**Product**
A pneumatic balancing manipulator: a hand-guided arm on a floor column that makes a box weightless, so one person can move it.

**Who needs it, and why**
- Small factories and packing shops that lift heavy open-topped boxes between tables, machines and pallets.
- Two people lift them now, and backs suffer.

**The boxes**
- Up to 80 kg, 290 to 310 mm wide; each batch has one weight.
- Stiff sides that stand 3 kN of squeeze, with a friction of 0.3 or better.

**Targets**
- Grip with the middle of the gripping faces anywhere from 0.65 to 1.75 m above the floor.
- Reach 2.2 m from the column's centre at each of those heights, all the way round.
- At most 50 N at the hand to raise or lower a full box.
- Rise at 0.25 m/s or more with 80 kg.
- Two boxes a minute, two shifts a day.
- A hanging box can't be released, and stays gripped if the supply fails.
- A stop within the operator's reach at every working height.
- A parked arm stays put on a floor that slopes 1 in 100.

**Site**
- Indoors, dusty, 5 to 40 °C. The roof is 4.5 m up and can't carry load.
- Concrete floor; at most 700 × 700 mm of it.
- At most 650 kg without a box, for the customer's truck.
- Dry air at 5 to 7 bar from a G1/2 thread, 800 l/min at peak. No electricity at the stations.
- EN 14238 and ISO 4414 apply.

**Business**
- 60 a year, built to order.
- Middle of the market: cost matters, but so does a long life.
- We are a general machine builder with machining, welding, cutting, sheet work and coating. Foundries, moulders, forges and component dealers are close by.

# The design

**What the arm has to carry**

An 80 kg box weighs 785 N. I allow 95 kg for the clamp and its swivel, 50 kg for the forearm and 20 kg for the elbow. At 2.72 m the box alone gives 2.1 kN m about the column. With the arm's own weight it comes to about 6 kN m. Two boxes a minute over two shifts is about 480,000 lifts a year, so pivots and welds must stand fatigue.

**Balancing with air**

A counterweight needs no air but fails on mass. The loaded arm, links included, needs about 2.9 kN m, so on a 275 mm tail it takes 2,900 / (9.81 × 0.275), over 1,000 kg. It would also have to change whenever a box is picked up. A rope balancer is light, but the box swings and can't be guided squarely. So air cylinders drive a rigid arm.

One 160 mm cylinder on a 295 mm lever gives 10.05 kN × 0.295 = 2.97 kN m at 5 bar, with almost nothing spare. As it leans, its moment also falls 5 % short at the bottom of the stroke, about 130 N at the box. I use two of 125 mm bore. The front one pushes with 6.14 kN at 295 mm and the rear one pulls with 5.78 kN at 275 mm, 3.4 kN m together. Their errors have opposite signs: the sum strays 1.2 % at the bottom and 0.6 % at the top, at most 31 N. About 4.2 bar balances 80 kg, which leaves 0.8 bar at the lowest supply.

**Keeping the box upright**

A single boom would tilt the elbow as it rises. Two parallel links 160 mm apart keep the elbow's axis vertical, so the forearm turns almost level and its load hardly swings it round. Links of 1,100 mm swinging 40° each way lift 1,414 mm. The elbow stands 170 mm beyond them and the forearm adds 1,450 mm, so the reach at either end of the stroke is 1,100 cos 40° + 1,620 = 2,463 mm.

A forearm across the links twists them with about 2.8 kN m. That asks for closed sections: S355 box tube, 60 × 80 and 60 × 60 with a 6 mm wall. The upper link is the stiffer one and takes about 60 % of it: 1.7 kN m / (2 × 54 × 74 × 6) = 35 MPa. The end pivots run in machined-ring needle bearings on 35 mm hardened pins. I estimate 30 kN on the worst one, against 82 kN static capacity. The lower fork pin hangs in two bars that screws push fore and aft, which trims out what the welds lean.

**Column, slew and brakes**

The column is 168 × 8 mm tube: 6 kN m / 153,600 mm³ = 39 MPa. Its top 180 mm is a separate neck with a 20 mm wall, because a hand hole there opens onto the rotary union. It is short enough for our lathe with its flange welded on, and then joins the tube through the whole wall. Eight M16 anchors hold the 600 mm base plate, with about 4.9 kN on the worst.

The slew turns on taper roller bearings 32018 and 32016, with mid-planes 172 mm apart: 6 kN m / 0.172 m = 35 kN on each. The elbow has two 32012 and the tool swivel two 32008. A slotted nut sets each pair and a tab washer locks it.

A hand turns the three upright axes, so they need no motor. On a 1 in 100 slope the slew must hold 60 N m and the elbow 28; the nearly balanced swivel needs far less. Each has a disc and a caliper that springs close with 1,000 N and air opens: one that air closes would let the arm go with the supply off. With a friction of 0.35 on two faces they hold 130, 83 and 65 N m. The springs balance 3.6 bar on the piston's 28 cm², so 4 bar opens them, and the supply gives at least 5.

**Holding the box**

Open tops rule out suction. A fixed jaw with one moving jaw is cheaper, but the operator would have to bring the whole arm up against each box. Two jaws therefore run on profile rails, and a rocker with two links keeps them in step. Each has an 80 mm bore cylinder at 5 bar: 2.51 kN. With a friction of 0.3 the two faces hold 1.5 kN against 785 N. The gap runs from 350 to 250 mm. Below 260 mm a limit valve reports empty jaws.

**Making it safe without electricity**

Air logic does all the interlocking. A pilot-operated blocking valve in each lift cylinder traps the air if a tube bursts or the supply drops below 4.4 bar. Check valves in the clamp cylinders keep the grip. The buttons open jaws that hold a box only when both lift cylinders are below 2.4 bar, which means that something carries the box, and the pistons are off their bumpers. Shutting the column valve dumps the receiver for lock-out.

**Making sixty a year**

Castings would need patterns and still need boring. Plate cut by laser, sawn tube and turned parts need almost no tooling. Welding moves seats, so bearing seats and rail seats are machined after their last weld, and the slew joint's faces once their flanges and ribs are welded on. To allow that, the clamp's post is screwed to its beam, and the mill can reach the trough. Only the swivel spindle's bearing seats are turned before welding, as the finished forearm won't fit a lathe; their run-out must be checked. Enclosures are folded sheet. Bearings, rails, clamp cylinders, calipers, valves and fittings are bought.

**Hoses over three joints**

Air enters through the rotary union, so the slew turns without end. One 25 mm conduit takes seven lines to the tool. Its loop at the elbow has 1,300 mm between clips, where the raised, straight arm needs 1,160. Polyurethane-faced stops at 150° each way on the elbow and 162° on the swivel protect it.

**Assembly and service**

The slew unit, cylinders, links, forearm and clamp are built on the bench. The column is anchored, then slew, mast, fork, cylinders, links, elbow, forearm and clamp follow. Cabinet and tubes come last, then levelling, pressure setting and a proof load. Grease nipples serve the three housings and four end pivots, and covered hand holes reach the union and feed fitting.

**Check against the brief**

- 80 kg: met; 2.9 kN m needed, 3.4 available at 5 bar.
- Box width and squeeze: met; 260 to 350 mm, 2.51 kN.
- Grip: short; 1.9 times the weight, where the trade asks for twice. Clamp cylinders of 100 mm bore at 3.6 bar give 2.83 kN, 2.2 times, but need more room on the beam's ends, and the signal that confirms the grip must come at 3.4 bar instead of 4. Friction in seals and rails is left out, so the squeeze must be measured: twice the weight takes 2.62 kN, and the boxes stand 3.
- Gripping height: missed at the top. The jaws travel from 565 to 1,979 mm, but at 1.75 m the two grip buttons are 2.14 and 2.20 m up, beyond many operators' reach. They and the handle must ride on a latched upright slide that stands clear of the near clamp cylinder; its travel has to be worked out against reach and tables.
- Reach: met, 2,463 mm at the worst height, all round.
- Hand force: to be tested; geometry takes up to 31 N of the 50, and seal friction adds to it. The other 19 N equal only 0.03 bar in the cylinders, so seals and relay regulator must be chosen on their makers' friction and hysteresis figures before release.
- Rising speed: to be tested; the throttle is set for 0.3 m/s.
- Peak air: missed while the receiver fills; the throttle holds lifting to 700 l/min, but it lies behind the receiver and doesn't limit the receiver's filling. A limiter set under 800 l/min must go between filter regulator and receiver, and lifting be tested behind that at 5 bar.
- Duty, life, dust and 5 to 40 °C: to be tested. Life already fails on paper at the column's butt weld: a full box swung to the far side at full reach reverses the 39 MPa, a range of 78. On its backing (fatigue class 71) the weld stands that about 1.5 million times, some three years. The column tube needs a thicker wall, and the other welds must be worked out too.
- No release in the air, grip kept without supply: provided for, to be tested.
- Stop in reach: missed. With the jaws at 1.75 m the mushroom is 2.31 m up. The valve on the column, at 1.67 m, serves only someone standing there. The stop line needs a second latching valve, with a pull cord that hangs within reach.
- Parking on a slope: met for the three upright axes, with or without air; the springs hold 130 N m at the slew against 60, and 83 at the elbow against 28, plus about 20 from the links' twist. The lift has no brake and floats, so its drift is to be tested.
- Roof: met; steel to 3.98 m and the conduit a little higher.
- Floor: met, 600 × 600 mm.
- Mass: about 495 kg estimated, perhaps 563 with stock plate and tube; to be weighed.
- Supply: met; G1/2, 5 to 7 bar, no electricity.
- EN 14238 and ISO 4414: to be assessed.
- Cost: not costed; the air logic is the item to watch.

There is one loaded pressure setting, so each new box weight needs a reset. A 20 kg box on the 80 kg setting makes the arm leap. Excess-flow valves and rubber bumpers are there to catch it, and that needs a test.

The model that follows has none of these changes yet. The cord, clamp cylinders, slide, flow limiter and column wall hold up its release, as does the choice of seals and relay regulator.

design.py (build123d, millimetres) builds the pieces and their assembly, and ends with product, the parts list, where each made piece names the folder of its shop programs. Its other words: bodies: what moves as one, the first standing still; joins: how the copies of a body hold; joints: a tree, each at 0 in the pose drawn; stops: copies that meet at the end of a range; loops: pins that close a linkage; followers: pushed along until they touch; cables: drawn only; order: each copy with the way it comes from, and how far; show: about six seconds of the product at work; stands: false if it is held, hung or bolted down; mounted: what a wall, door or bench holds; carries: the load of its use; yearly: how many are made in a year; spec: the ratings, loads, sizes and flows of such a product; drives: what moves each axis; tools: tool points with their payload. Part 1 of 5:

FILE: design.py
"""Column-mounted pneumatic balancing manipulator with a two-jaw box clamp."""

import math
from functools import cache

from build123d import *


# Stock sheet and plate
T1, T2, T3, T5, T6, T8, T10, T13, T16, T19 = 1.52, 2.28, 3.04, 4.76, 6.35, 7.94, 9.53, 12.7, 15.88, 19.05
LEAD = 0.8  # lead-in chamfer of seats, spigots and pins
SLIP = 0.06  # a spigot's clearance, taken off the shaft
WELD_PLAY = 0.3  # each side of what goes between welded plates
CUP_FIT, CONE_SLIDE = 0.035, 0.02  # interference of the pressed cups; play of the cones, which slide on because their load turns with them
RUNNING_LIP, SEATED_LIP = 0.1, 0.4  # squeeze of a low-friction seal's two lips

# Threads: pitch, and clearance hole
PITCH = {4: 0.7, 5: 0.8, 6: 1, 8: 1.25, 10: 1.5, 12: 1.75, 16: 2}
CLEAR = {4: 4.5, 5: 5.5, 6: 6.6, 8: 9, 10: 11, 12: 13.5, 16: 18}
G18, G38, G12 = (9.73, 0.907), (16.66, 1.337), (20.96, 1.814)  # 1/8, 3/8 and 1/2 inch pipe threads: major diameter, pitch

DIP, ELBOW_TURN, TOOL_TURN, JAWS_IN = 38, -69, -49.5, 25
SWING = 40  # the links go this far below and above level

# Column
BASE_W, BASE_TURN, ANCHOR_A, ANCHOR_B = 600, 45, 255, 170
COLUMN_D, COLUMN_WALL, COLUMN_TOP = 168, 8, 1755
COLUMN_BORE = COLUMN_D - 2 * COLUMN_WALL
FLANGE_D, FLANGE_PCD, FLANGE_BOLTS = 240, 204, 8
FLANGE_T, SPIGOT_PLAY = 18, 0.2  # both flanges are faced after welding
NECK_L = 180  # the column's top is welded to its flange first, so that the two fit the lathe
NECK_Z = COLUMN_TOP - FLANGE_T - NECK_L
NECK_WALL, BACKING_L, BACKING_PLAY = 20, 20, 0.6  # the neck's spigot backs its weld
ROOT_GAP, ROOT_LAND = 3, 1  # of the 45 degree groove; the land stands on the tube's end, and the root run melts it
GUSSET_R, GUSSET_H, RIB_TURN, RIB_H = 395, 460, 30, 70
INLET_Z, INLET_TURN, INLET_HOLE = 1670, 140, 28
HAND_HOLE, UNION_HOLE, FITTING_HOLE = 76, (1655, 75), (2112, 90)  # diameter; height and turn, in column and mast
COVER_H, COVER_ARC, COVER_SCREW = 124, 72, 50

# A1, slew. Bearings: bore, outside, width, cup width
B32018, B32016, B32012, B32008 = (90, 140, 32, 24), (80, 125, 29, 22), (60, 95, 23, 17.5), (40, 68, 19, 14.5)
SLEW_H, SLEW_SPIGOT, SLEW_BORE = 213, 6, 114  # heights from the column's top
SLEW_LOW, SLEW_HIGH = 35, 177  # the two cups' shoulders
CAGE_ROOM = (126, 7)  # diameter and depth behind the 32018's cup
SLEW_DISC_D, SLEW_CAP_H, SLEW_CAP_PCD = 400, 15, 154
SLEW_SEAL = (100, 120, 12)  # shaft, seat, width
SLEW_NUT = (80, 2, 105, 15, 8, 3.5)  # KM 16: thread, pitch, outside, height, slot width and depth
SLEW_LOCK = (95, 112, 1.75, 10, 3.5)  # MB 16: ring, over the tabs, thickness, inner tab width and depth
KEY_PLAY = 0.25  # round an inner tab
SLEW_TOP, SLEW_END, SLEW_FLANGE_T, AIRWAY = 259, -16, 20, 19.05  # the airway is the tap drill of its G1/2 ports, 3/4 inch
SLEW_BRAKE_TURN, SLEW_NIPPLE = 155, (122, -12)  # the grease nipple's height and turn

# Mast and fork
MAST_Z, MAST_WALL, FORK_Z, TOP = COLUMN_TOP + SLEW_TOP, 6, 2820, 3400
MAST_PILOT, TONGUE_X, TONGUE_W = 60, 320, 130
FORK_FLANGE_D, FORK_PCD, FORK_HOLE, DOWEL = 250, 210, 120, (10, 30)
FORK_W, FORK_TOP_W, FORK_KNEE, FORK_SCREW_X = 166, 112, 3330, 40
GAP = 112  # between fork sides, cross plates and elbow cheeks
BAR_W, LUG_W, LUG_H, LEVEL_Y = 70, 28, 90, 12
WEB_H = 90
SADDLE_Z, SADDLE_Y, SADDLE_X = (2215, 2545), 130, 125
CONDUIT_Z, CONDUIT_HOLE, FEED_Z, FEED_HOLE, FEED_TURN = 2640, 40, 2125, 24, -50  # holes in the mast for the conduit and the supply tube

# Parallelogram
PIVOT_Z, SPACING, LINK_L, FRONT_LEVER, TAIL_LEVER = 3224, 160, 1100, 295, 275
LINK_W, UPPER_H, LOWER_H, LINK_WALL, LINK_R = 60, 80, 60, 6, 9
TAIL_HOLES, TAIL_HOLE_PITCH = 3, 35
BOSS_D, END_BOSS_D, THRUST_T, SHIM_T, END_PLAY = 44, 84, 2, 1, 0.4
BOSS_L = GAP - END_PLAY - 2 * THRUST_T
END_BOSS_L = BOSS_L - 2 * SHIM_T  # from none to three shims a side take up the tolerance of a welded gap
NEEDLE_SEAT, PIVOT_SEAT = 31.975, 46.98  # 32 N6 and 47 N6
PIVOT_BEARING, PIVOT_NEEDLE, PIVOT_WASHER_D = (35, 47, 30), 3, 62  # RNA 6906 in the four end pivots: 82 kN static, against 30 with the loaded forearm across the links
PIVOT_D, PIN_D, EYE_D, PIN_PLAY, NEEDLE_PLAY = PIVOT_BEARING[0], 25, 20, 0.02, 0.01
CROSS_W, CROSS_DROP, CROSS_LOBE = 78, 115, 34
WASHER_D, SMALL_WASHER_D = 45, 36
FORK_PIN_L, CROSS_PIN_L, ELBOW_PIN_L, EYE_PIN_L = GAP + 2 * (T16 + T19), GAP + 2 * T10, GAP + 2 * T13, LINK_W + 2 * T10
LINK_CLIPS, FOREARM_CLIPS, CLIP_X, CLIP_H = (250, 900), (680, 1315), 18.5, 15.3

# Lift cylinders: heights from the foot's pin
FRONT_FOOT, REAR_FOOT = (265, 2073), (-250, 2335)
CYL_BORE, CYL_OD, CYL_PLATE, TIE_PITCH, TIE_L = 125, 135, 140, 110, 560
CYL_SEAT, PLUG_H, PLUG_SPIGOT, BARREL_L, NOSE_D, NOSE_H = 65, 24, 12, 450, 56, 17
BARREL_Z = CYL_SEAT + T13 + PLUG_H
CYL_TOP = BARREL_Z + BARREL_L + PLUG_H
PLUG_GROOVE, PISTON_GROOVE, BAND = (119.4, 4.8), (113, 7), (122, 10)  # root diameter, width
PISTON_H, PISTON_BORE, ROD_D, ROD_L, ROD_THREAD, PORT_DRILL = 30, 22, 30, 448, 40, 15
ROD_PLAY, ROD_RELIEF, ROD_TAIL, PISTON_NUT = 0.04, 17.7, 21, 18
ROD_BUSH, FOOT_BUSH, ROD_SEAL = (30, 34, 20), (20, 23, 20), (30, 40, 7)
BUMPER_D, BUMPER_BORE, BUMPER_T, BUMPER_GAP, BUMPER_SEAT = 110, 60, 12, 30, 4  # a rubber ring in each plug, open by 30 degrees at the port
PLUG_FLOOR, PLUG_DUCT_R = PLUG_H + PLUG_SPIGOT - BUMPER_SEAT, 43
SENSE_DRILL, SENSE_THREAD, SENSE_DEPTH, SENSE_DUCT, SENSE_DUCT_R = 8.6, 9, 46, 5, 26  # a second port at the back of each plug, for the set-down sensors
FOOT_BOSS_D, FOOT_BOSS_L, EAR_GAP = 36, 59, 28
ROD_END_H, BALL_W, THIN_NUT = 77, 25, 10  # DIN ISO 12240-4 rod end, M20 x 1.5
EYE_RISE = PISTON_H + ROD_L + THIN_NUT + ROD_END_H  # from the piston's underside to the eye
PISTON_LOW, PISTON_HIGH = CYL_SEAT + T13 + PLUG_FLOOR + BUMPER_T, CYL_TOP - PLUG_FLOOR - BUMPER_T - PISTON_H  # on its bumpers

# A3, elbow: heights from its lower pin
ELBOW_X, ELBOW_LOBE, CHEEK_TOP = 170, 44, 92
ELBOW_BOTTOM, ELBOW_LOW, ELBOW_HIGH, ELBOW_BORE = -57, -20, 42, 86
ELBOW_SEAL, ELBOW_CAP_PCD = (70, 95, 10), 103.5
ELBOW_NUT, ELBOW_LOCK, ELBOW_END = (60, 2, 80, 11, 7, 3), (73, 86, 1.5, 8, 2.5), 82  # KM 12 and MB 12
ELBOW_DISC_Z, ELBOW_DISC_D, ELBOW_DISC_PCD, ELBOW_PILOT = -70, 266, 144, 90
ELBOW_FLANGE_D, PAD_PILOT = 176, 40
PAD_L, PAD_W, PAD_BOLT_X, PAD_BOLT_Y = 136, 150, 50, 60
ELBOW_NIPPLE = (30, 180)  # height and turn
ELBOW_BUFFER, ELBOW_BUFFER_TOP = (40, 70, 40), -25  # bore, outside and height of the sleeve on the stop post

# Forearm: heights from its top face
FOREARM_Z, FOREARM_L, FOREARM_W, FOREARM_WALL, FOREARM_R = -100, 1450, 90, 4, 6
FOREARM_BACK, FOREARM_NOSE, KEEL_H, KEEL_LEG, KEEL_DROP, VENT = 88, 46, 36, 26, 270, 10
SIDE_VENT, SIDE_VENT_AT = 8, (120, 20)  # along the tube, and above its middle
DROP_D, DROP_WALL, SWIVEL_DROP = 68, 5, 690

# A4, tool swivel: heights from the housing's top face, which carries the disc
COLLAR_D, COLLAR_Z, COLLAR_TOP = 78, 11, 38
SWIVEL_D, SWIVEL_H, SWIVEL_BORE, SWIVEL_HIGH, SWIVEL_LOW = 92, 130, 61, -32, -95
NUT_ROOM, SWIVEL_NIPPLE = (80, 19), (-62, 90)  # diameter and depth for a KM 8 socket; height and turn of the grease nipple
SWIVEL_BUFFER, STOP_LUG_R = (12, 28, 20), 72  # bore, outside and height of the sleeve on the disc; reach of the lug that it meets
SWIVEL_SEAL = (50, 68, 8)
SWIVEL_NUT, SWIVEL_LOCK, SWIVEL_END = (40, 1.5, 58, 9, 6, 2.5), (50, 62, 1.25, 6, 2.5), -128  # KM 8 and MB 8
SWIVEL_DISC_D, SWIVEL_DISC_PCD = 214, 80
YOKE_D, YOKE_PCD, YOKE_RIM = 130, 110, 13
CARDAN_GAP, CARDAN_W, CARDAN_OFFSET, CARDAN_PIN, CARDAN_PIN_L = 50, 40, 9, 12, 60
YOKE_Z = -SWIVEL_H - T13
CARDAN_Z = YOKE_Z - CARDAN_GAP / 2
POST_TOP = YOKE_Z - CARDAN_GAP - T16

# Air disc brake: origin on the piston's axis, in the disc's middle plane
BRAKE_BACK, BRAKE_EAR, BRAKE_EAR_Z, BRAKE_LAP, BRAKE_STROKE, BRAKE_JAW = 50, 48, 58, 14, 1, 44
BRAKE_PORT = (-20, -46, 92)
SLEW_BRAKE_R, ELBOW_BRAKE_R, SWIVEL_BRAKE_R = SLEW_DISC_D / 2 - BRAKE_LAP, GAP / 2 + T13 + BRAKE_BACK, DROP_D / 2 + T10 + BRAKE_BACK
ELBOW_SWEEP, SWIVEL_SWEEP = 150, 162  # each way from straight
ELBOW_STOP_R = (GAP / 2 + T13 + ELBOW_BUFFER[1] / 2) / math.sin(math.radians(ELBOW_SWEEP))  # there the buffer meets a cheek
SWIVEL_STOP_R = (T10 + SWIVEL_BUFFER[1]) / 2 / math.sin(math.radians(SWIVEL_SWEEP))

# Clamp: heights from the beam's top
BEAM_Z, BEAM_L, BEAM_W, BEAM_H, BRIDGE_L = -775, 640, 180, 120, 132
WEB_X, WEB_WINDOW, BRIDGE_SCREW_Y = 54, (134, 64), 48  # the bridge is screwed to the webs: the mill can't take the trough with its post on
TUBE_HOLE, TUBE_HOLE_AT = (24, 18), (63, -24)  # the clamp's tubes leave through a bush in each end plate: its outside and bore; y and z
RAIL_W, RAIL_SEAT, DRAINS = 23, 1.5, [(x, y) for x in (-140, 140) for y in (-30, 30)]
FLOOR_T = T13 - RAIL_SEAT
POST_W, POST_WALL, POST_R, POST_RIB_X = 70, 5, 8, 20
RAIL_L, RAIL_Y, RAIL_PITCH, RAIL_HOLES, RAIL_H, GUIDE_H = 600, 62, 60, 10, 22, 40  # profile rail, size 25
BLOCK_X, BLOCK_HOLES = 245, (50, 35)
JAW_X, JAW_L, JAW_H, JAW_TOP, PAD_T, JAW_STROKE = 175, 600, 120, -167, 10, 50  # the pads' faces, with the clamp open
JAW_R, JAW_SCREWS, PAD_SCREWS, PAD_SINK = 8, (160, 70), (-275, -130, 130, 275), 3.5
CARRIER_X, CARRIER_L, CARRIER_W = JAW_X + PAD_T + T10, 100, 200
CARRIER_Z, CARRIER_SEAT_Y = -BEAM_H - GUIDE_H + RAIL_SEAT - T13, 37.5  # the carriages' seats are milled from there to the edges
RAM_Z, RAM_TG, RAM_BODY, RAM_CAP, RAM_W, RAM_WH, RAM_COLLAR = -54, 70, 157, 33, 94, 35, (47, 21)  # profile cylinder SU 80 x 50
PUSH_X, PUSH_W = BEAM_L / 2 - RAM_WH - THIN_NUT - T16, 50
PUSH_GUSSET_L, PUSH_GUSSET_H = 59, 72
NOTCH_PITCH = 100
SIDE_SLOT, SIDE_SLOT_PITCH, DRAIN_SLOTS = (28, 8), 112, ((110, 50), (230, 75))  # upright slots in the beam's sides; middle and length of those along its floor

# Rocker and links under the beam, which keep the jaws in step
ROCKER_R, ROCKER_HUB, SYNC_W, SYNC_WAIST, SYNC_PIN = 34, 40, 24, 12, (CARRIER_X + 14, 22)  # the link's pin on the carrier, with the clamp open
SYNC_L = math.hypot(SYNC_PIN[0] - JAWS_IN, SYNC_PIN[1] - ROCKER_R)  # the rocker stands across the beam at half stroke
ROCKER_BUSH, SYNC_BUSH = (20, 23, 11.5, 30, 1.5), (10, 12, 7, 18, 1)  # bore, outside, length, flange and wall; the flanges carry the weight
BUSH_LEAD = 0.6
JOURNAL_L, ROCKER_COLLAR, ROCKER_BORE, ROCKER_WASHER = 15.5, (36, 5), 12.5, (13, 30, 6)  # the rocker floats 1.3 and the links 1.1, for plate that is up to 0.75 over size
JOURNAL_END = -BEAM_H - ROCKER_COLLAR[1] - JOURNAL_L
ROCKER_Z = JOURNAL_END + ROCKER_BUSH[4]
SYNC_Z = CARRIER_Z + T13 + T10 + SYNC_BUSH[4]

# Roller-lever limit valves: origin on the foot, under the shaft, which lies along y
LIMIT_BODY, LIMIT_SHAFT, LIMIT_LEVER, LIMIT_ROLLER, LIMIT_ROLLER_Y = (24, 22, 56), 45, 30, 12, (16, 26)
LIMIT_SCREWS, LIMIT_SLOT, LIMIT_PORTS = (-22, -38), 8, (18, 32)  # the foot's slots shift it 4 each way; heights of the ports
LIMIT_TRIP, LIMIT_TRAVEL = 10, 70  # degrees at which it switches, and to its own stop; the lever is clamped on its shaft at any angle
# The empty-jaw valve, on the beam's floor, switches 5 before the jaws' stroke ends, and has 18 to spare beyond that end
TRIP_LEAD, TRIP_Y = 5, 43
TRIP_X = PUSH_X - JAW_STROKE + TRIP_LEAD + LIMIT_LEVER * math.sin(math.radians(LIMIT_TRIP)) - LIMIT_ROLLER / 2
# The bottom valve, on the front cylinder, meets a cross plate 8 before the piston lands, and switches 4 before
BOTTOM_AT, BOTTOM_LEAD = (24, 39.5), 8

# Handle and button boxes
HANDLE_X, HANDLE_W, HANDLE_H, HANDLE_Z, HANDLE_D, HANDLE_WALL, HANDLE_R = 370, 440, 350, 252, 25, 2.5, 40
ARM_Z, ARM_W, ARM_WALL, ARM_R, GRIP_Y, GRIP_Z = 188, 35, 3, 5, 42, 25
SADDLE_CLAMP_H, SADDLE_CLAMP_W, SADDLE_CLAMP_L, SADDLE_CLAMP_Y, SADDLE_CLAMP_Z = 17.5, 30, 50, 16.5, 30  # DIN 3015-1, group 3, drawn shut
ARM_END = HANDLE_X - SADDLE_CLAMP_H - T10
BUTTON_BOX, BUTTON_X, BUTTON_Y, BUTTON_Z = (85, 265, 70), 350, 137, 252
BUTTON_ROWS = {-1: (82, -8, -88), 1: (82, -32, -86)}  # left box, right box; ISO 22 mm panel holes
BUTTON_HOLE, BOX_SCREW_X, BOX_SCREW_Z, LID_ENTRY, CLINCH_HOLE = 22.5, 16, 52, 105, 6.4
BUTTON_PORT = (20, 10, -20)

# Enclosures: width, height, depth with the door; x to the right, y up, z out of the back wall
CABINET, CABINET_Z, VALVE_BOX, VALVE_BOX_Z = (360, 540, 200), 2444, (180, 230, 120), 370
DOOR_D, LATCH_IN, LATCH_HOLE, LATCH_PLAY, HINGE_IN, HINGE_R, STANDOFF = 16, 55, 19.2, 0.5, 55, 5, 8
CABINET_SCREWS = [(x, z - CABINET_Z) for x in (-SADDLE_X, SADDLE_X) for z in SADDLE_Z]
VALVE_BOX_SCREWS = [(0, -80), (0, 85)]
PANEL_Z = T1 + STANDOFF + T5
PORT_H, PORT_L, PORT_ROW = 15, 10, 14
CABINET_OUTLETS, VALVE_BOX_OUTLETS = (-162, -125, -75, -25, 25, 75, 125), (-63, -45, -27, -9, 9, 27)
SENSOR_PLATE_AT, SENSOR_PLATE_SCREWS = (58, 105), (110, 250)  # on the cabinet's right wall: its height and depth; its screws' pitches
HINGE_L, HINGE_PIN, E_CLIP = 20, 4.4, (3.2, 7, 0.6)  # DIN 6799: groove, outside, thickness
GLAND_X, SMALL_GLANDS_X, GLAND_Z, GLAND_HOLE, SMALL_GLAND_HOLE = -35, (64, 26), 70, 32.4, 25.4  # M32 and M25 conduit glands
CONDUIT_D, SMALL_CONDUIT_D, GLAND_THREAD, GLAND_H = 25, 20, 10, 24
TANK_D, TANK_Y, TANK_Z, TANK_L = 220, 245, 2100, 540

# Valves: width, height, depth, and the push-in ports as name: (x, up or down, tube, and the row if not the first)
VALVES = {
    "Filter regulator": (76, 60, 50, {"in": (-25, -1, 12), "out": (25, -1, 12), "sense": (-30, 1, 4), "dump": (30, 1, 4)}),
    "Air manifold": (64, 26, 36, {"in": (-10, -1, 12), "empty": (-25, 1, 6), "loaded": (-13, 1, 6), "tool": (2, 1, 8), "relay": (22, 1, 12), "dump": (-19, 1, 8, 1)}),
    "Lift throttle": (24, 30, 26, {"in": (0, -1, 12), "out": (0, 1, 12)}),
    "Lowering valve": (70, 36, 34, {"rear": (-25, -1, 12), "front": (25, -1, 12), "in": (20, 1, 16), "pilot": (-25, 1, 4)}),
    "Precision regulator": (42, 42, 36, {"in": (0, -1, 6), "out": (0, 1, 6)}),
    "Pilot valve": (50, 26, 30, {"a": (-18, 1, 6), "b": (-6, 1, 6), "load": (6, 1, 4), "empty": (16, 1, 4), "out": (-8, -1, 4)}),
    "Relay regulator": (80, 70, 50, {"pilot": (32, 1, 4), "in": (12, 1, 12), "out": (0, -1, 16)}),
    "Supply sensor": (34, 30, 36, {"in": (0, 1, 4), "rear": (-11, -1, 4), "front": (0, -1, 4), "sense": (11, -1, 4), "permit": (-6, -1, 4, 1)}),
    "Dump valve": (34, 30, 28, {"in": (-8, -1, 8), "pilot": (8, -1, 4)}),
    "Clamp valve": (70, 26, 36, {"a1": (-27, -1, 8), "a2": (-9, -1, 8), "b1": (9, -1, 8), "b2": (27, -1, 8), "in": (-9, 1, 6), "grip": (9, 1, 4), "free": (24, 1, 4), "sense": (24, 1, 4, 1)}),
    "Logic block": (64, 26, 66, {"grip": (-26, -1, 4), "free": (-17, -1, 4), "in": (-6, -1, 8), "load": (5, -1, 4), "stop": (14, -1, 4), "brake": (24, -1, 6), "feed": (0, 1, 6),
                                 **{f"{way} {k}": (x, -1, 4, row) for k, x in enumerate((7, 16, 25, -25, -16, -7)) for way, row in (("to", 1), ("from", 2))},
                                 **{name: (x, -1, 4, 3) for name, x in (("sense", -25), ("empty", -16), ("lower", -7), ("down", 7), ("to jaw", 16), ("from jaw", 25))}}),
}
# Their places: x, y and turn; the grip regulator stands with its inlet up
CABINET_VALVES = [("Filter regulator", -100, -140, 0), ("Air manifold", -15, -100, 0), ("Lowering valve", 50, -160, 0), ("Precision regulator", -110, 60, 0),
                  ("Precision regulator", -45, 60, 0), ("Pilot valve", 110, 70, 0), ("Relay regulator", 70, -45, 0), ("Lift throttle", 7, -25, 0)]
TOOL_VALVES = [("Clamp valve", -36, -52, 0), ("Logic block", 40, 42, 0), ("Precision regulator", -45, 32, 180)]
SENSORS = [("Supply sensor", -30, 30, 0), ("Dump valve", 30, 30, 0)]
# Fittings that are screwed into a cylinder: their push-in ports, as height above its port and tube
BLOCKING_PORTS, CLAMP_PORTS, SENSOR_PORTS = {"main": (18, 12), "pilot": (34, 4)}, {"main": (16, 8), "pilot": (28, 4)}, {"in": (10, 4), "out": (20, 4)}
SENSOR_H, FUSE_H, FITTING_REACH = 26, 22, 24

# Bought fasteners: head or flats, height
CAP_HEAD = {4: (7, 3), 5: (8.5, 4), 6: (10, 5), 8: (13, 6), 10: (16, 8), 12: (18, 10)}  # head, key
HEX_HEAD = {8: (13, 5.3), 10: (16, 6.4), 12: (18, 7.5)}
NUT = {8: (13, 6.8), 10: (16, 8.4), 12: (18, 10.8), 16: (24, 14.8), 20: (30, THIN_NUT)}
WASHER = {10: (10.5, 20, 2), 12: (13, 24, 2.5), 16: (17, 30, 3)}
CAM_WASHER = (5.3, 15, 1)
SHOULDER = {10: (8, 13, 16, 7, 5), 12: (10, 16, 18, 8, 6)}  # ISO 7379: thread, its length, head, its height, key
LOCK_NUT = {10: (15, 12.8, 3), 12: (16.9, 14.4, 3.6)}  # ISO 7040: the crown round the nylon insert
SINK = 2.24  # ISO 10642 head, in diameters

# Drawn cup needle bearing HK2520-2RS, in the two cross pivots
NEEDLE_BEARING_BORE = 25  # shaft diameter, inside the needles
NEEDLE_BEARING_OD = 32  # outside diameter, once pressed in
NEEDLE_BEARING_L = 20  # width
NEEDLE_BEARING_NEEDLE = 2.5  # needle diameter
NEEDLE_BEARING_N = 26  # needles
NEEDLE_BEARING_WALL = 1.0  # cup wall

# Grease nipple M6, DIN 71412 A
GREASE_NIPPLE_D = 6  # thread, major diameter
GREASE_NIPPLE_DEEP = 5.5  # length of the thread
GREASE_NIPPLE_AF = 7  # hexagon, across flats
GREASE_NIPPLE_BODY = 3  # height of the hexagon
GREASE_NIPPLE_ANGLE = 0  # the head's lean from the thread's axis
GREASE_NIPPLE_Z = 3  # height at which the head's axis leaves the thread's
GREASE_NIPPLE_OUT = 0  # along the head's axis to its foot
GREASE_NIPPLE_HEAD = 6.5  # diameter of the head's bead, which the coupler grips

CUT, UP = Mode.SUBTRACT, (Align.CENTER, Align.CENTER, Align.MIN)


# ---------------------------------------------------------------- features and places

def polar(r, angle):
    return r * math.cos(math.radians(angle)), r * math.sin(math.radians(angle))


def round_bar(d, z0, z1, mode=Mode.ADD):
    with Locations((0, 0, z0)):
        Cylinder(d / 2, z1 - z0, align=UP, mode=mode)


def block(x0, x1, y0, y1, z0, z1, mode=Mode.ADD):
    with Locations((x0, y0, z0)):
        Box(x1 - x0, y1 - y0, z1 - z0, align=(Align.MIN,) * 3, mode=mode)


def tapped(m, depth):
    """A blind thread, with its tap drill three pitches deeper."""
    round_bar(m, -depth, 0, CUT)
    round_bar(round(m - PITCH[m] + 0.01, 1), -depth - 3 * PITCH[m], -depth, CUT)


def on_round(d, z, turn):
    """A place on something round about z, looking out."""
    return Pos(0, 0, z) * Rot(0, 0, turn) * across(d / 2)


def grease_way(place, wall):
    with Locations(place):
        round_bar(6, -8, 0, CUT)
        round_bar(5, -wall - 1, -8, CUT)


def lead_in(part, *rims, size=LEAD):
    """Chamfers the circular edges given as (diameter, height)."""
    chamfer([e for e in part.edges().filter_by(GeomType.CIRCLE) if any(abs(2 * e.radius - d) < 0.01 and abs(e.arc_center.Z - z) < 0.01 for d, z in rims)], size)


def keyway(nut, lock, end, washer):
    """The room for a tab washer's inner tab, from the spindle's end to just past the washer."""
    width, depth = lock[3] + 2 * KEY_PLAY, lock[4] + 2 * KEY_PLAY
    with BuildPart() as room:
        with BuildSketch(Plane.YZ.offset(nut[0] / 2 - depth)):
            with Locations((0, end)):
                SlotCenterToCenter(2 * abs(washer - end), width, rotation=90)
        extrude(amount=depth + 1)
    return room.part


def lobed(*circles):
    """The convex outline round circles given as (x, y, radius), counter-clockwise."""
    touch = []
    for (x0, y0, r0), (x1, y1, r1) in zip(circles, circles[1:] + circles[:1]):
        out = math.degrees(math.atan2(y1 - y0, x1 - x0) - math.acos((r0 - r1) / math.hypot(x1 - x0, y1 - y0)))
        touch += [Vector(x0, y0) + Vector(polar(r0, out)), Vector(x1, y1) + Vector(polar(r1, out))]
    with BuildSketch() as outline:
        Polygon(*[p for k, p in enumerate(touch) if (p - touch[k - 1]).length > 1e-6], align=None)
        for x, y, r in circles:
            if r:
                with Locations((x, y)):
                    Circle(r)
    return outline.sketch


def side(y):
    """For a plate that stands in the XZ plane and is thick toward -y."""
    return Location((0, y, 0), (90, 0, 0))


def across(x):
    """For a plate that stands in the YZ plane and is thick toward +x."""
    return Plane.YZ.offset(x).location


def pair(gap, t):
    return [side(-gap / 2), side(gap / 2 + t)]


def outward(width):
    """The two faces of something that wide across y, each with its z pointing away."""
    return [side(-width / 2), Location((0, width / 2, 0), (-90, 0, 0))]


def around(count, start=0):
    return [Rot(0, 0, start + 360 * k / count) for k in range(count)]


def circle_of(pcd, count, start=0, z=0):
    return [turn * Pos(pcd / 2, 0, z) for turn in around(count, start)]


def grid(dx, dy, z=0):
    return [Pos(x * dx / 2, y * dy / 2, z) for x in (-1, 1) for y in (-1, 1)]


FLIP = Rot(180, 0, 0)
ANCHORS = [turn * Pos(ANCHOR_A, y) for turn in around(4) for y in (-ANCHOR_B, ANCHOR_B)]
PAD_BOLTS = [Pos(x, y) for x in (-PAD_BOLT_X, 0, PAD_BOLT_X) for y in (-PAD_BOLT_Y, PAD_BOLT_Y)]
RAIL_SCREWS = [RAIL_PITCH * (k - (RAIL_HOLES - 1) / 2) for k in range(RAIL_HOLES)]
PAD_HOLES = [Pos(x, y) for x in PAD_SCREWS for y in (20 - JAW_H / 2, JAW_H / 2 - 20)]
JAW_HOLES = [place * Pos(0, -8) for place in grid(*JAW_SCREWS)]
DOWELS = circle_of(FORK_PCD, 2)
SLEW_GREASE, ELBOW_GREASE, SWIVEL_GREASE = on_round(COLUMN_D, *SLEW_NIPPLE), on_round(GAP, *ELBOW_NIPPLE), on_round(SWIVEL_D, *SWIVEL_NIPPLE)
BOSS_GREASE = on_round(END_BOSS_D, 16, 0)  # between the two bearings
SENSE_PORTS = [on_round(CYL_OD, PLUG_H / 2, turn) for turn in (90, -90)]  # in the bottom and the top plug
BRIDGE_SCREWS = grid(2 * WEB_X, 2 * BRIDGE_SCREW_Y, T10)
ON_FLOOR, ON_CYLINDER = Pos(-TRIP_X, -TRIP_Y), Pos(*BOTTOM_AT)  # the two limit valves
ON_SENSOR_PLATE = Pos(CABINET[0] / 2 - T1, *SENSOR_PLATE_AT) * Rot(0, -90, 0)
SLEW_KEY, ELBOW_KEY = (SLEW_NUT, SLEW_LOCK, SLEW_END, SLEW_LOW - B32016[2]), (ELBOW_NUT, ELBOW_LOCK, ELBOW_END, ELBOW_HIGH + B32012[2])
SWIVEL_KEY = (SWIVEL_NUT, SWIVEL_LOCK, SWIVEL_END, SWIVEL_LOW - B32008[2])
HAND_HOLES = [Pos(0, 0, z) * Rot(0, 0, turn) for z, turn in (UNION_HOLE, FITTING_HOLE)]
COVER_SCREWS = [Pos(0, 0, z) * across(COLUMN_D / 2) for z in (-COVER_SCREW, COVER_SCREW)]


def port_spot(x, way, tube, row=0):
    return x, way, tube, PORT_H + row * PORT_ROW


def valve_screws(valves):
    return [Pos(x + s * (VALVES[name][0] / 2 + 5), y) for name, x, y, _ in valves for s in (-1, 1)]


# ---------------------------------------------------------------- column

def make_base_plate():
    with BuildPart() as plate:
        with BuildSketch():
            RectangleRounded(BASE_W, BASE_W, 10)
            Circle(30, mode=CUT)  # vents the column
            with Locations(*ANCHORS):
                Circle(CLEAR[16] / 2, mode=CUT)
        extrude(amount=T19)
    return plate.part


def hand_hole(place, wall):
    """In a tube of the column's diameter, with the threads for its cover"""
    with Locations(place * across(COLUMN_D / 2)):
        Hole(HAND_HOLE / 2, wall + 20)
    with Locations(*[place * screw for screw in COVER_SCREWS]):
        Hole(6 / 2, wall + 10)


def make_hand_hole_cover():
    with BuildPart() as cover:
        with BuildSketch(Plane(Rot(0, 0, -COVER_ARC / 2) * side(0))):
            with Locations((COLUMN_D / 2 + T2 / 2, 0)):
                Rectangle(T2, COVER_H)
        revolve(axis=Axis.Z, revolution_arc=COVER_ARC)
        with Locations(*COVER_SCREWS):
            Hole(CLEAR[6] / 2, 2 * T2)
    return cover.part


def make_column_tube():
    with BuildPart() as tube:
        round_bar(COLUMN_D, 0, NECK_Z - T19)
        Hole(COLUMN_BORE / 2)
    return tube.part


def make_column_neck():
    """Its thick wall takes the arm's 6 kN m round the hand hole at 75 MPa. Once its flange is faced and bored, it is welded to the column's
    tube through the whole wall, on its own spigot, at 39 MPa; the groove, which the weld fills flush, is drawn open"""
    spigot, root = COLUMN_BORE - BACKING_PLAY, COLUMN_BORE + 2 * ROOT_LAND
    bevel = (COLUMN_D - root) / 2
    with BuildPart() as neck:
        round_bar(COLUMN_D, ROOT_GAP + bevel, NECK_L)
        with Locations((0, 0, ROOT_GAP)):
            Cone(root / 2, COLUMN_D / 2, bevel, align=UP)
        round_bar(root, 0, ROOT_GAP)
        round_bar(spigot, -BACKING_L, 0)
        lead_in(neck, (spigot, -BACKING_L))
        Hole(COLUMN_D / 2 - NECK_WALL)
        with Locations(Pos(0, 0, INLET_Z - NECK_Z) * across(COLUMN_D / 2)):
            Hole(INLET_HOLE / 2, 2 * NECK_WALL)  # the air inlet's nipple passes in a grommet
        hand_hole(Pos(0, 0, -NECK_Z) * Rot(0, 0, -INLET_TURN) * HAND_HOLES[0], NECK_WALL)  # the rotary union comes out here
    return neck.part


def make_base_gusset():
    r = COLUMN_D / 2
    with BuildPart() as gusset:
        with BuildSketch():
            with BuildLine():
                Polyline((r + 30, GUSSET_H), (r, GUSSET_H), (r, 15), (r + 15, 0), (GUSSET_R, 0), (GUSSET_R, 12))
                RadiusArc((GUSSET_R, 12), (r + 30, GUSSET_H), 1400)
            make_face()
        extrude(amount=T13)
    return gusset.part


def make_column_flange():
    with BuildPart() as flange:
        round_bar(FLANGE_D, 0, FLANGE_T)
        Hole(COLUMN_BORE / 2 - 2)
        round_bar(COLUMN_BORE, FLANGE_T - SLEW_SPIGOT - 2, FLANGE_T, CUT)  # seat for the slew housing's spigot
        lead_in(flange, (COLUMN_BORE, FLANGE_T))
        with PolarLocations(FLANGE_PCD / 2, FLANGE_BOLTS, 180 / FLANGE_BOLTS):
            Hole(CLEAR[12] / 2)
    return flange.part


def make_flange_rib():
    r = COLUMN_D / 2
    with BuildPart() as rib:
        with BuildSketch():
            Polygon((r, -8), (r, -RIB_H), (r + 4, -RIB_H), (FLANGE_D / 2 - 2, -4), (FLANGE_D / 2 - 2, 0), (r + 8, 0), align=None)
        extrude(amount=T10)
    return rib.part


# ---------------------------------------------------------------- A1, slew

def make_slew_housing():
    with BuildPart() as housing:
        round_bar(COLUMN_D, FLANGE_T, SLEW_H)
        round_bar(COLUMN_BORE - SPIGOT_PLAY, -SLEW_SPIGOT, FLANGE_T)
        Hole(SLEW_BORE / 2)
        round_bar(B32016[1] - CUP_FIT, -SLEW_SPIGOT, SLEW_LOW, CUT)  # cup seats
        round_bar(B32018[1] - CUP_FIT, SLEW_HIGH, SLEW_H, CUT)
        round_bar(CAGE_ROOM[0], SLEW_HIGH - CAGE_ROOM[1], SLEW_HIGH, CUT)
        lead_in(housing, (B32016[1] - CUP_FIT, -SLEW_SPIGOT), (B32018[1] - CUP_FIT, SLEW_H), (COLUMN_BORE - SPIGOT_PLAY, -SLEW_SPIGOT), (COLUMN_D, SLEW_H))
        grease_way(SLEW_GREASE, (COLUMN_D - SLEW_BORE) / 2)
        with Locations(*circle_of(SLEW_CAP_PCD, 8, z=SLEW_H)):
            tapped(6, 14)
    return housing.part


def make_slew_flange():
    with BuildPart() as flange:
        with BuildSketch():
            Circle(FLANGE_D / 2)
            Circle(COLUMN_BORE / 2 + 0.2, mode=CUT)
            with PolarLocations(FLANGE_PCD / 2, FLANGE_BOLTS, 180 / FLANGE_BOLTS):
                Circle(CLEAR[12] / 2, mode=CUT)
        extrude(amount=FLANGE_T)
    return flange.part


def make_slew_rib():
    r, high = COLUMN_D / 2, SLEW_H - FLANGE_T - 14
    with BuildPart() as rib:
        with BuildSketch():
            Polygon((r + 8, 0), (FLANGE_D / 2 - 2, 0), (FLANGE_D / 2 - 2, 6), (r + 8, high), (r, high), (r, 8), align=None)
        extrude(amount=T10)
    return rib.part


def make_slew_disc():
    with BuildPart() as disc:
        with BuildSketch():
            Circle(SLEW_DISC_D / 2)
            Circle(B32018[1] / 2 + 0.2, mode=CUT)
            with PolarLocations(SLEW_DISC_D / 2 - 48, 12, 15):
                Circle(CLEAR[10] / 2, mode=CUT)  # for stops, where the site needs them
        extrude(amount=T8)
        with PolarLocations(SLEW_CAP_PCD / 2, 8):
            Hole(CLEAR[6] / 2)
    return disc.part


def make_slew_cap():
    spigot, low = B32018[1] - CUP_FIT - SLIP, -T8 - 3
    with BuildPart() as cap:
        round_bar(COLUMN_D + 22, 0, SLEW_CAP_H)
        round_bar(spigot, low, 0)
        Hole(SLEW_SEAL[0] / 2 + 4)
        round_bar(SLEW_SEAL[1], SLEW_CAP_H - SLEW_SEAL[2], SLEW_CAP_H, CUT)  # seal's seat
        lead_in(cap, (spigot, low), (SLEW_SEAL[1], SLEW_CAP_H), (COLUMN_D + 22, SLEW_CAP_H))
        with Locations(*circle_of(SLEW_CAP_PCD, 8, z=SLEW_CAP_H)):
            CounterSinkHole(CLEAR[6] / 2, 6 * SINK / 2, counter_sink_angle=90)
    return cap.part


def make_slew_spindle():
    neck, flange, seat = SLEW_HIGH + B32018[2], SLEW_TOP - SLEW_FLANGE_T, SLEW_KEY[3] + 6
    slot = keyway(*SLEW_KEY)
    with BuildPart() as spindle:
        round_bar(MAST_PILOT - SLIP, SLEW_TOP, SLEW_TOP + 6)
        round_bar(FLANGE_D, flange, SLEW_TOP)
        round_bar(SLEW_SEAL[0], neck, flange)
        round_bar(B32018[0] - CONE_SLIDE, SLEW_HIGH, neck)
        round_bar(B32018[0] - 4, SLEW_LOW + 8, SLEW_HIGH)
        round_bar(B32016[0] - CONE_SLIDE, seat, SLEW_LOW + 8)
        round_bar(B32016[0] - 3, seat - 5, seat)  # thread relief, inside the cone
        round_bar(SLEW_NUT[0], SLEW_END, seat - 5)
        Hole(AIRWAY / 2)
        round_bar(G12[0], SLEW_END, SLEW_END + 16, CUT)
        round_bar(G12[0], SLEW_TOP - 10, SLEW_TOP + 6, CUT)
        lead_in(spindle, (MAST_PILOT - SLIP, SLEW_TOP + 6), (FLANGE_D, flange), (FLANGE_D, SLEW_TOP), (SLEW_SEAL[0], neck), (B32018[0] - CONE_SLIDE, SLEW_HIGH))
        lead_in(spindle, (SLEW_NUT[0], SLEW_END), size=1.5)
        with PolarLocations(FLANGE_PCD / 2, FLANGE_BOLTS):
            Hole(12 / 2)
        add(slot, mode=CUT)
    return spindle.part


# ---------------------------------------------------------------- mast and fork

def make_mast_foot():
    flat = SLEW_BRAKE_R - BRAKE_BACK - T10
    with BuildPart() as foot:
        with BuildSketch():
            Circle(FLANGE_D / 2 + 4)
            with Locations((TONGUE_X / 2, 0)):
                RectangleRounded(TONGUE_X, TONGUE_W, 12)
            with Locations(polar(flat / 2, SLEW_BRAKE_TURN)):
                RectangleRounded(flat, 70, 5, rotation=SLEW_BRAKE_TURN)
            with PolarLocations(FLANGE_PCD / 2, FLANGE_BOLTS):
                Circle(CLEAR[12] / 2, mode=CUT)
            Circle(MAST_PILOT / 2 + 0.15, mode=CUT)
        extrude(amount=T19)
    return foot.part


def make_mast_tube():
    foot = MAST_Z + T19
    with BuildPart() as tube:
        with BuildSketch():
            Circle(COLUMN_D / 2)
            Circle(COLUMN_D / 2 - MAST_WALL, mode=CUT)
        extrude(amount=FORK_Z - T19 - foot)
        with Locations(Pos(0, 0, CONDUIT_Z - foot) * side(-COLUMN_D / 2)):
            Hole(CONDUIT_HOLE / 2, 2 * MAST_WALL)  # conduit
        with Locations(Pos(0, 0, FEED_Z - foot) * Rot(0, 0, FEED_TURN) * across(COLUMN_D / 2)):
            Hole(FEED_HOLE / 2, 2 * MAST_WALL)
        hand_hole(Pos(0, 0, -foot) * HAND_HOLES[1], MAST_WALL)  # for the feed fitting
    return tube.part


def make_head_flange():
    with BuildPart() as flange:
        with BuildSketch():
            Circle(FORK_FLANGE_D / 2)
            RectangleRounded(FORK_HOLE, GAP - 30, 20, mode=CUT)  # the conduit's way
            with PolarLocations(FORK_PCD / 2, FLANGE_BOLTS, 180 / FLANGE_BOLTS):
                Circle(CLEAR[12] / 2, mode=CUT)
        extrude(amount=T19)
        pin_hole(flange, DOWEL[0], T19, *DOWELS)  # two dowels clock the fork to the mast
    return flange.part


def pin_hole(part, d, t, *places, lead=0.5):
    """Reamed or bored holes through a plate, with a lead-in on both faces."""
    with Locations(*places):
        Hole(d / 2)
    lead_in(part, (d, 0), (d, t), size=lead)


def make_foot_lug():
    drop = FRONT_FOOT[1] - MAST_Z - T19
    outline = lobed((-70, -drop, 0), (48, -drop, 0), (48, 8 - drop, 0), (0, 0, 26), (-70, 8 - drop, 0))
    with BuildPart() as lug:
        extrude(outline, T10)
        pin_hole(lug, EYE_D, T10, (0, 0))
    return lug.part


def make_rear_bracket():
    root = -REAR_FOOT[0] - math.sqrt(COLUMN_D ** 2 - LINK_W ** 2) / 2
    outline = lobed((0, 0, 30), (root - 40, -170, 0), (root, -170, 0), (root, 20, 0))
    with BuildPart() as bracket:
        extrude(outline, T10)
        pin_hole(bracket, EYE_D, T10, (0, 0))
    return bracket.part


def make_saddle():
    with BuildPart() as saddle:
        with BuildSketch():
            with Locations((0, SADDLE_Y - 12)):
                RectangleRounded(2 * SADDLE_X + 36, 24, 4)
            Rectangle(90, SADDLE_Y, align=(Align.CENTER, Align.MIN))
            Circle(COLUMN_D / 2, mode=CUT)
            with Locations((0, FLANGE_PCD / 2 + 1)):
                Circle(8, mode=CUT)  # a driver reaches the mast's screw through it
        extrude(amount=T19)
        with Locations(*[Location((x, SADDLE_Y, T19 / 2), (-90, 0, 0)) for x in (-SADDLE_X, SADDLE_X)]):
            Hole(8 / 2, 24)
    return saddle.part


def make_brake_bracket():
    with BuildPart() as bracket:
        with BuildSketch():
            RectangleRounded(2 * BRAKE_EAR + 26, 30, 4)
        extrude(amount=T10)
        with GridLocations(2 * BRAKE_EAR, 0, 2, 1):
            Hole(8 / 2)
    return bracket.part


def make_fork_side():
    foot, knee, top = FORK_Z + T19 - PIVOT_Z, FORK_KNEE - PIVOT_Z, TOP - PIVOT_Z
    with BuildPart() as plate:
        with BuildSketch() as outline:
            Polygon((-FORK_W / 2, foot), (FORK_W / 2, foot), (FORK_W / 2, knee), (FORK_TOP_W / 2, top), (-FORK_TOP_W / 2, top), (-FORK_W / 2, knee), align=None)
            fillet(outline.vertices().filter_by(lambda v: v.Y > 0), 10)
            with Locations((0, -SPACING)):
                SlotOverall(PIVOT_D + 14, PIVOT_D + 2, mode=CUT)  # the lower pin shifts here to level the elbow
        extrude(amount=T16)
        pin_hole(plate, PIVOT_D, T16, (0, 0))
        with Locations((-FORK_SCREW_X, top - T19 / 2 - 3), (FORK_SCREW_X, top - T19 / 2 - 3)):
            Hole(CLEAR[8] / 2)
    return plate.part


def make_fork_top():
    """It is screwed in to set the gap while the fork is welded and bored; its ends and their seats stay bare."""
    with BuildPart() as plate:
        with BuildSketch():
            RectangleRounded(FORK_TOP_W - 4, GAP, 2)
        extrude(amount=T19)
        with Locations(*[Pos(x, 0, T19 / 2) * face for x in (-FORK_SCREW_X, FORK_SCREW_X) for face in outward(GAP)]):
            tapped(8, 18)
    return plate.part


def make_fork_web():
    with BuildPart() as web:
        with BuildSketch():
            Rectangle(GAP, WEB_H, align=(Align.CENTER, Align.MIN))
        extrude(amount=T10)
    return web.part


def make_levelling_bar():
    with BuildPart() as bar:
        with BuildSketch():
            Circle(BAR_W / 2)
            with Locations((0, -SPACING / 2 - 18)):
                Rectangle(BAR_W, SPACING + 36)
        extrude(amount=T19)
        pin_hole(bar, PIVOT_D, T19, (0, 0), (0, -SPACING))
    return bar.part


def make_levelling_lug():
    with BuildPart() as lug:
        with BuildSketch():
            Polygon((0, 18 - LUG_H), (8, 18 - LUG_H), (LUG_W, -18), (LUG_W, 18), (0, 18), align=None)
        extrude(amount=T16)
        with Locations((LEVEL_Y, 0)):
            Hole(10 / 2)
    return lug.part


# ---------------------------------------------------------------- parallelogram

def box_tube(w, h, wall, r):
    with BuildSketch() as section:
        RectangleRounded(w, h, r)
        RectangleRounded(w - 2 * wall, h - 2 * wall, r - wall, mode=CUT)
    return section.sketch


def make_upper_link():
    section = across(16) * box_tube(LINK_W, UPPER_H, LINK_WALL, LINK_R)
    with BuildPart() as link:
        extrude(section, LINK_L - 2 * 16)
        with Locations(Pos(FRONT_LEVER, 0) * side(0)):
            Hole(BOSS_D / 2)
        with Locations(side(0), Pos(LINK_L, 0) * side(0)):
            Hole(END_BOSS_D / 2)
        with Locations(*[(x, CLIP_X, UPPER_H / 2) for x in LINK_CLIPS]):
            Hole(4 / 2, 2 * LINK_WALL)
    return link.part


def make_lower_link():
    section = across(31) * box_tube(LINK_W, LOWER_H, LINK_WALL, LINK_R)
    with BuildPart() as link:
        extrude(section, LINK_L - 2 * 31)
        with Locations(Pos(FRONT_LEVER, 0) * side(0)):
            Hole(BOSS_D / 2)
        with Locations(side(0), Pos(LINK_L, 0) * side(0)):
            Hole(END_BOSS_D / 2)
    return link.part


def make_tail_plate():
    outline = lobed((-TAIL_LEVER, 0, 34), (0, -62, 0), (250, -32, 0), (250, 32, 0), (0, 62, 0))
    with BuildPart() as plate:
        extrude(outline, T10)
        Hole(END_BOSS_D / 2 + 0.1)
        pin_hole(plate, EYE_D, T10, (-TAIL_LEVER, 0))
        with Locations(*[(TAIL_HOLE_PITCH * k - TAIL_LEVER, 0) for k in range(1, TAIL_HOLES + 1)]):
            Hole(5)  # for a transport lock
    return plate.part


def link_boss(d, length, seat, grease=None):
    end = length / 2
    with BuildPart() as boss:
        round_bar(d, -end, end)
        Hole(seat / 2)  # bored through for both needle bearings, which a stepped mandrel presses to depth
        lead_in(boss, (d, end), (d, -end), (seat, end), (seat, -end), size=0.5)
        if grease:
            grease_way(grease, (d - seat) / 2)
    return boss.part


def make_link_boss():
    return link_boss(BOSS_D - 0.2, BOSS_L, NEEDLE_SEAT)


def make_end_boss():
    return link_boss(END_BOSS_D, END_BOSS_L, PIVOT_SEAT, BOSS_GREASE)


def make_cross_plate():
    outline = lobed((0, 0, CROSS_W / 2), (0, -SPACING - CROSS_DROP, CROSS_LOBE))
    with BuildPart() as plate:
        extrude(outline, T10)
        pin_hole(plate, EYE_D, T10, (0, 0), (0, -SPACING), (0, -SPACING - CROSS_DROP))
    return plate.part


def pivot_pin(d, length):
    """Hardened and ground, and tapped at both ends."""
    with BuildPart() as pin:
        round_bar(d, -length / 2, length / 2)
        lead_in(pin, (d, -length / 2), (d, length / 2))
        with Locations(Pos(0, 0, length / 2), FLIP * Pos(0, 0, length / 2)):
            tapped(8, 18)
    return pin.part


def make_fork_pin():
    return pivot_pin(PIVOT_D - NEEDLE_PLAY, FORK_PIN_L)


def make_cross_pin():
    """The end screws clamp the cross plates to its shoulders, which set the links' end play."""
    race, spigot, end = PIN_D - NEEDLE_PLAY, EYE_D - PIN_PLAY, CROSS_PIN_L / 2 - 0.5
    with BuildPart() as pin:
        round_bar(race, -GAP / 2, GAP / 2)
        round_bar(spigot, -end, end)
        lead_in(pin, (race, -GAP / 2), (race, GAP / 2), (spigot, -end), (spigot, end), size=0.5)
        with Locations(Pos(0, 0, end), FLIP * Pos(0, 0, end)):
            tapped(8, 18)
    return pin.part


def make_elbow_pin():
    return pivot_pin(PIVOT_D - NEEDLE_PLAY, ELBOW_PIN_L)

def make_rod_pin():
    return pivot_pin(EYE_D - PIN_PLAY, CROSS_PIN_L)


def make_eye_pin():
    return pivot_pin(EYE_D - PIN_PLAY, EYE_PIN_L)


def end_washer(d):
    with BuildPart() as washer:
        round_bar(d, 0, T6)
        Hole(CLEAR[8] / 2)
    return washer.part


def make_end_washer():
    return end_washer(WASHER_D)


def make_small_end_washer():
    return end_washer(SMALL_WASHER_D)


def eye_spacer(gap):
    length = (gap - BALL_W) / 2 - WELD_PLAY
    with BuildPart() as spacer:
        round_bar(EYE_D + 5, 0, length)
        Hole(EYE_D / 2 + 0.25)
        lead_in(spacer, (EYE_D + 5, 0), (EYE_D + 5, length), (EYE_D + 0.5, 0), (EYE_D + 0.5, length), size=0.3)
    return spacer.part


def make_long_spacer():
    return eye_spacer(GAP)


def make_short_spacer():
    return eye_spacer(LINK_W)


# ---------------------------------------------------------------- lift cylinders

def cylinder_plate(hole):
    with BuildPart() as plate:
        with BuildSketch():
            RectangleRounded(CYL_PLATE, CYL_PLATE, 8)
            Circle(hole / 2, mode=CUT)
            with GridLocations(TIE_PITCH, TIE_PITCH, 2, 2):
                Circle(CLEAR[10] / 2, mode=CUT)
        extrude(amount=T13)
    return plate.part


def make_cylinder_base():
    return cylinder_plate(20.4)


def make_cylinder_top():
    blank = cylinder_plate(NOSE_D + 0.4)
    with BuildPart() as plate:
        add(blank)
        with Locations(*[ON_CYLINDER * Pos(x, 0) for x in LIMIT_SCREWS]):
            Hole(4 / 2)  # for the bottom valve, on the front cylinder
    return plate.part


def make_cylinder_ear():
    outline = lobed((0, 0, 28), (64, CYL_SEAT - 5, 0), (64, CYL_SEAT, 0), (-64, CYL_SEAT, 0), (-64, CYL_SEAT - 5, 0))
    with BuildPart() as ear:
        extrude(outline, T10)
        Hole(FOOT_BOSS_D / 2 + 0.1)
    return ear.part


def make_foot_boss():
    end = FOOT_BOSS_L / 2
    with BuildPart() as boss:
        round_bar(FOOT_BOSS_D, -end, end)
        Hole(FOOT_BUSH[1] / 2)
        lead_in(boss, (FOOT_BOSS_D, end), (FOOT_BOSS_D, -end), (FOOT_BUSH[1], end), (FOOT_BUSH[1], -end), size=0.5)
    return boss.part


def plug_body():
    """What both end plugs share: rim, spigot, O-ring groove and the bumper's seat"""
    spigot, top = CYL_BORE - 0.1, PLUG_H + PLUG_SPIGOT
    round_bar(CYL_OD, 0, PLUG_H)
    round_bar(PLUG_GROOVE[0], PLUG_H, top)
    round_bar(spigot, PLUG_H, PLUG_H + 3.6)
    round_bar(spigot, PLUG_H + 3.6 + PLUG_GROOVE[1], top)
    round_bar(BUMPER_D + 0.4, PLUG_FLOOR, top, CUT)
    return (spigot, top), (CYL_OD, 0), (BUMPER_D + 0.4, top)


def plug_port(depth):
    with Locations(Pos(0, 0, PLUG_H / 2) * across(CYL_OD / 2)):
        round_bar(G38[0], -12, 0, CUT)  # Rp 3/8, for a taper-threaded fitting
        round_bar(PORT_DRILL, -depth, 0, CUT)


def sense_port(place):
    with Locations(place):
        round_bar(G18[0], -SENSE_THREAD, 0, CUT)  # Rp 1/8
        round_bar(SENSE_DRILL, -SENSE_DEPTH, 0, CUT)


def make_bottom_plug():
    with BuildPart() as plug:
        rims = plug_body()
        round_bar(20, -5, 0)
        round_bar(50, 4, PLUG_H + PLUG_SPIGOT, CUT)  # room for the piston's nut
        lead_in(plug, *rims, (20, -5))
        plug_port(46)
        sense_port(SENSE_PORTS[0])
    return plug.part


def make_top_plug():
    top, groove = PLUG_FLOOR, 6 - NOSE_H
    with BuildPart() as plug:
        rims = plug_body()
        round_bar(NOSE_D, -NOSE_H, 0)
        Hole(ROD_D / 2 + 0.2)
        round_bar(ROD_BUSH[1], top - ROD_BUSH[2], top, CUT)
        round_bar(ROD_SEAL[1], groove, groove + ROD_SEAL[2] + 0.5, CUT)
        lead_in(plug, *rims, (NOSE_D, -NOSE_H), (ROD_BUSH[1], top), (ROD_D + 0.4, -NOSE_H))
        plug_port(CYL_OD / 2 - PLUG_DUCT_R + 9)
        with Locations((PLUG_DUCT_R, 0, top)):
            Hole(6, top - PLUG_H / 2)  # from the port to the bore
        sense_port(SENSE_PORTS[1])
        with Locations((0, -SENSE_DUCT_R, top)):
            Hole(SENSE_DUCT / 2, top - PLUG_H / 2)  # it opens inside the bumper
    return plug.part


def make_lift_bumper():
    """It takes 62 J in 4 mm. A 20 kg box on the 80 kg setting brings 40 J at most, and an arm that has lost its box 55 J."""
    with BuildPart() as bumper:
        with BuildSketch(Plane(Rot(0, 0, BUMPER_GAP / 2) * side(0))):
            with Locations((BUMPER_BORE / 2, 0)):
                Rectangle((BUMPER_D - BUMPER_BORE) / 2, BUMPER_T, align=(Align.MIN, Align.MIN))
        revolve(axis=Axis.Z, revolution_arc=360 - BUMPER_GAP)
    return bumper.part


def make_barrel():
    with BuildPart() as barrel:
        round_bar(CYL_OD, 0, BARREL_L)
        Hole(CYL_BORE / 2)
        lead_in(barrel, (CYL_BORE, 0), (CYL_BORE, BARREL_L), size=1)
    return barrel.part


def make_piston():
    d = CYL_BORE - 0.6
    with BuildPart() as piston:
        round_bar(PISTON_GROOVE[0], 0, PISTON_H)
        round_bar(d, 0, 4)
        round_bar(d, 4 + PISTON_GROOVE[1], PISTON_H - 4 - BAND[1])
        round_bar(BAND[0], PISTON_H - 4 - BAND[1], PISTON_H - 4)
        round_bar(d, PISTON_H - 4, PISTON_H)
        Hole(PISTON_BORE / 2)
        lead_in(piston, (d, 0), (d, PISTON_H), (PISTON_BORE, 0), (PISTON_BORE, PISTON_H))
    return piston.part


def make_piston_rod():
    top = PISTON_H + ROD_L
    with BuildPart() as rod:
        round_bar(20, -ROD_TAIL, -1)  # M20 x 1.5
        round_bar(ROD_RELIEF, -1, 3)
        round_bar(PISTON_BORE - ROD_PLAY, 3, PISTON_H)  # sealed to the piston with retaining compound
        round_bar(ROD_D - ROD_PLAY, PISTON_H, top)
        round_bar(ROD_RELIEF, top, top + 3)
        round_bar(20, top + 3, top + ROD_THREAD)  # M20 x 1.5
        lead_in(rod, (20, -ROD_TAIL), (20, top + ROD_THREAD), (ROD_D - ROD_PLAY, top), size=1.2)
    return rod.part
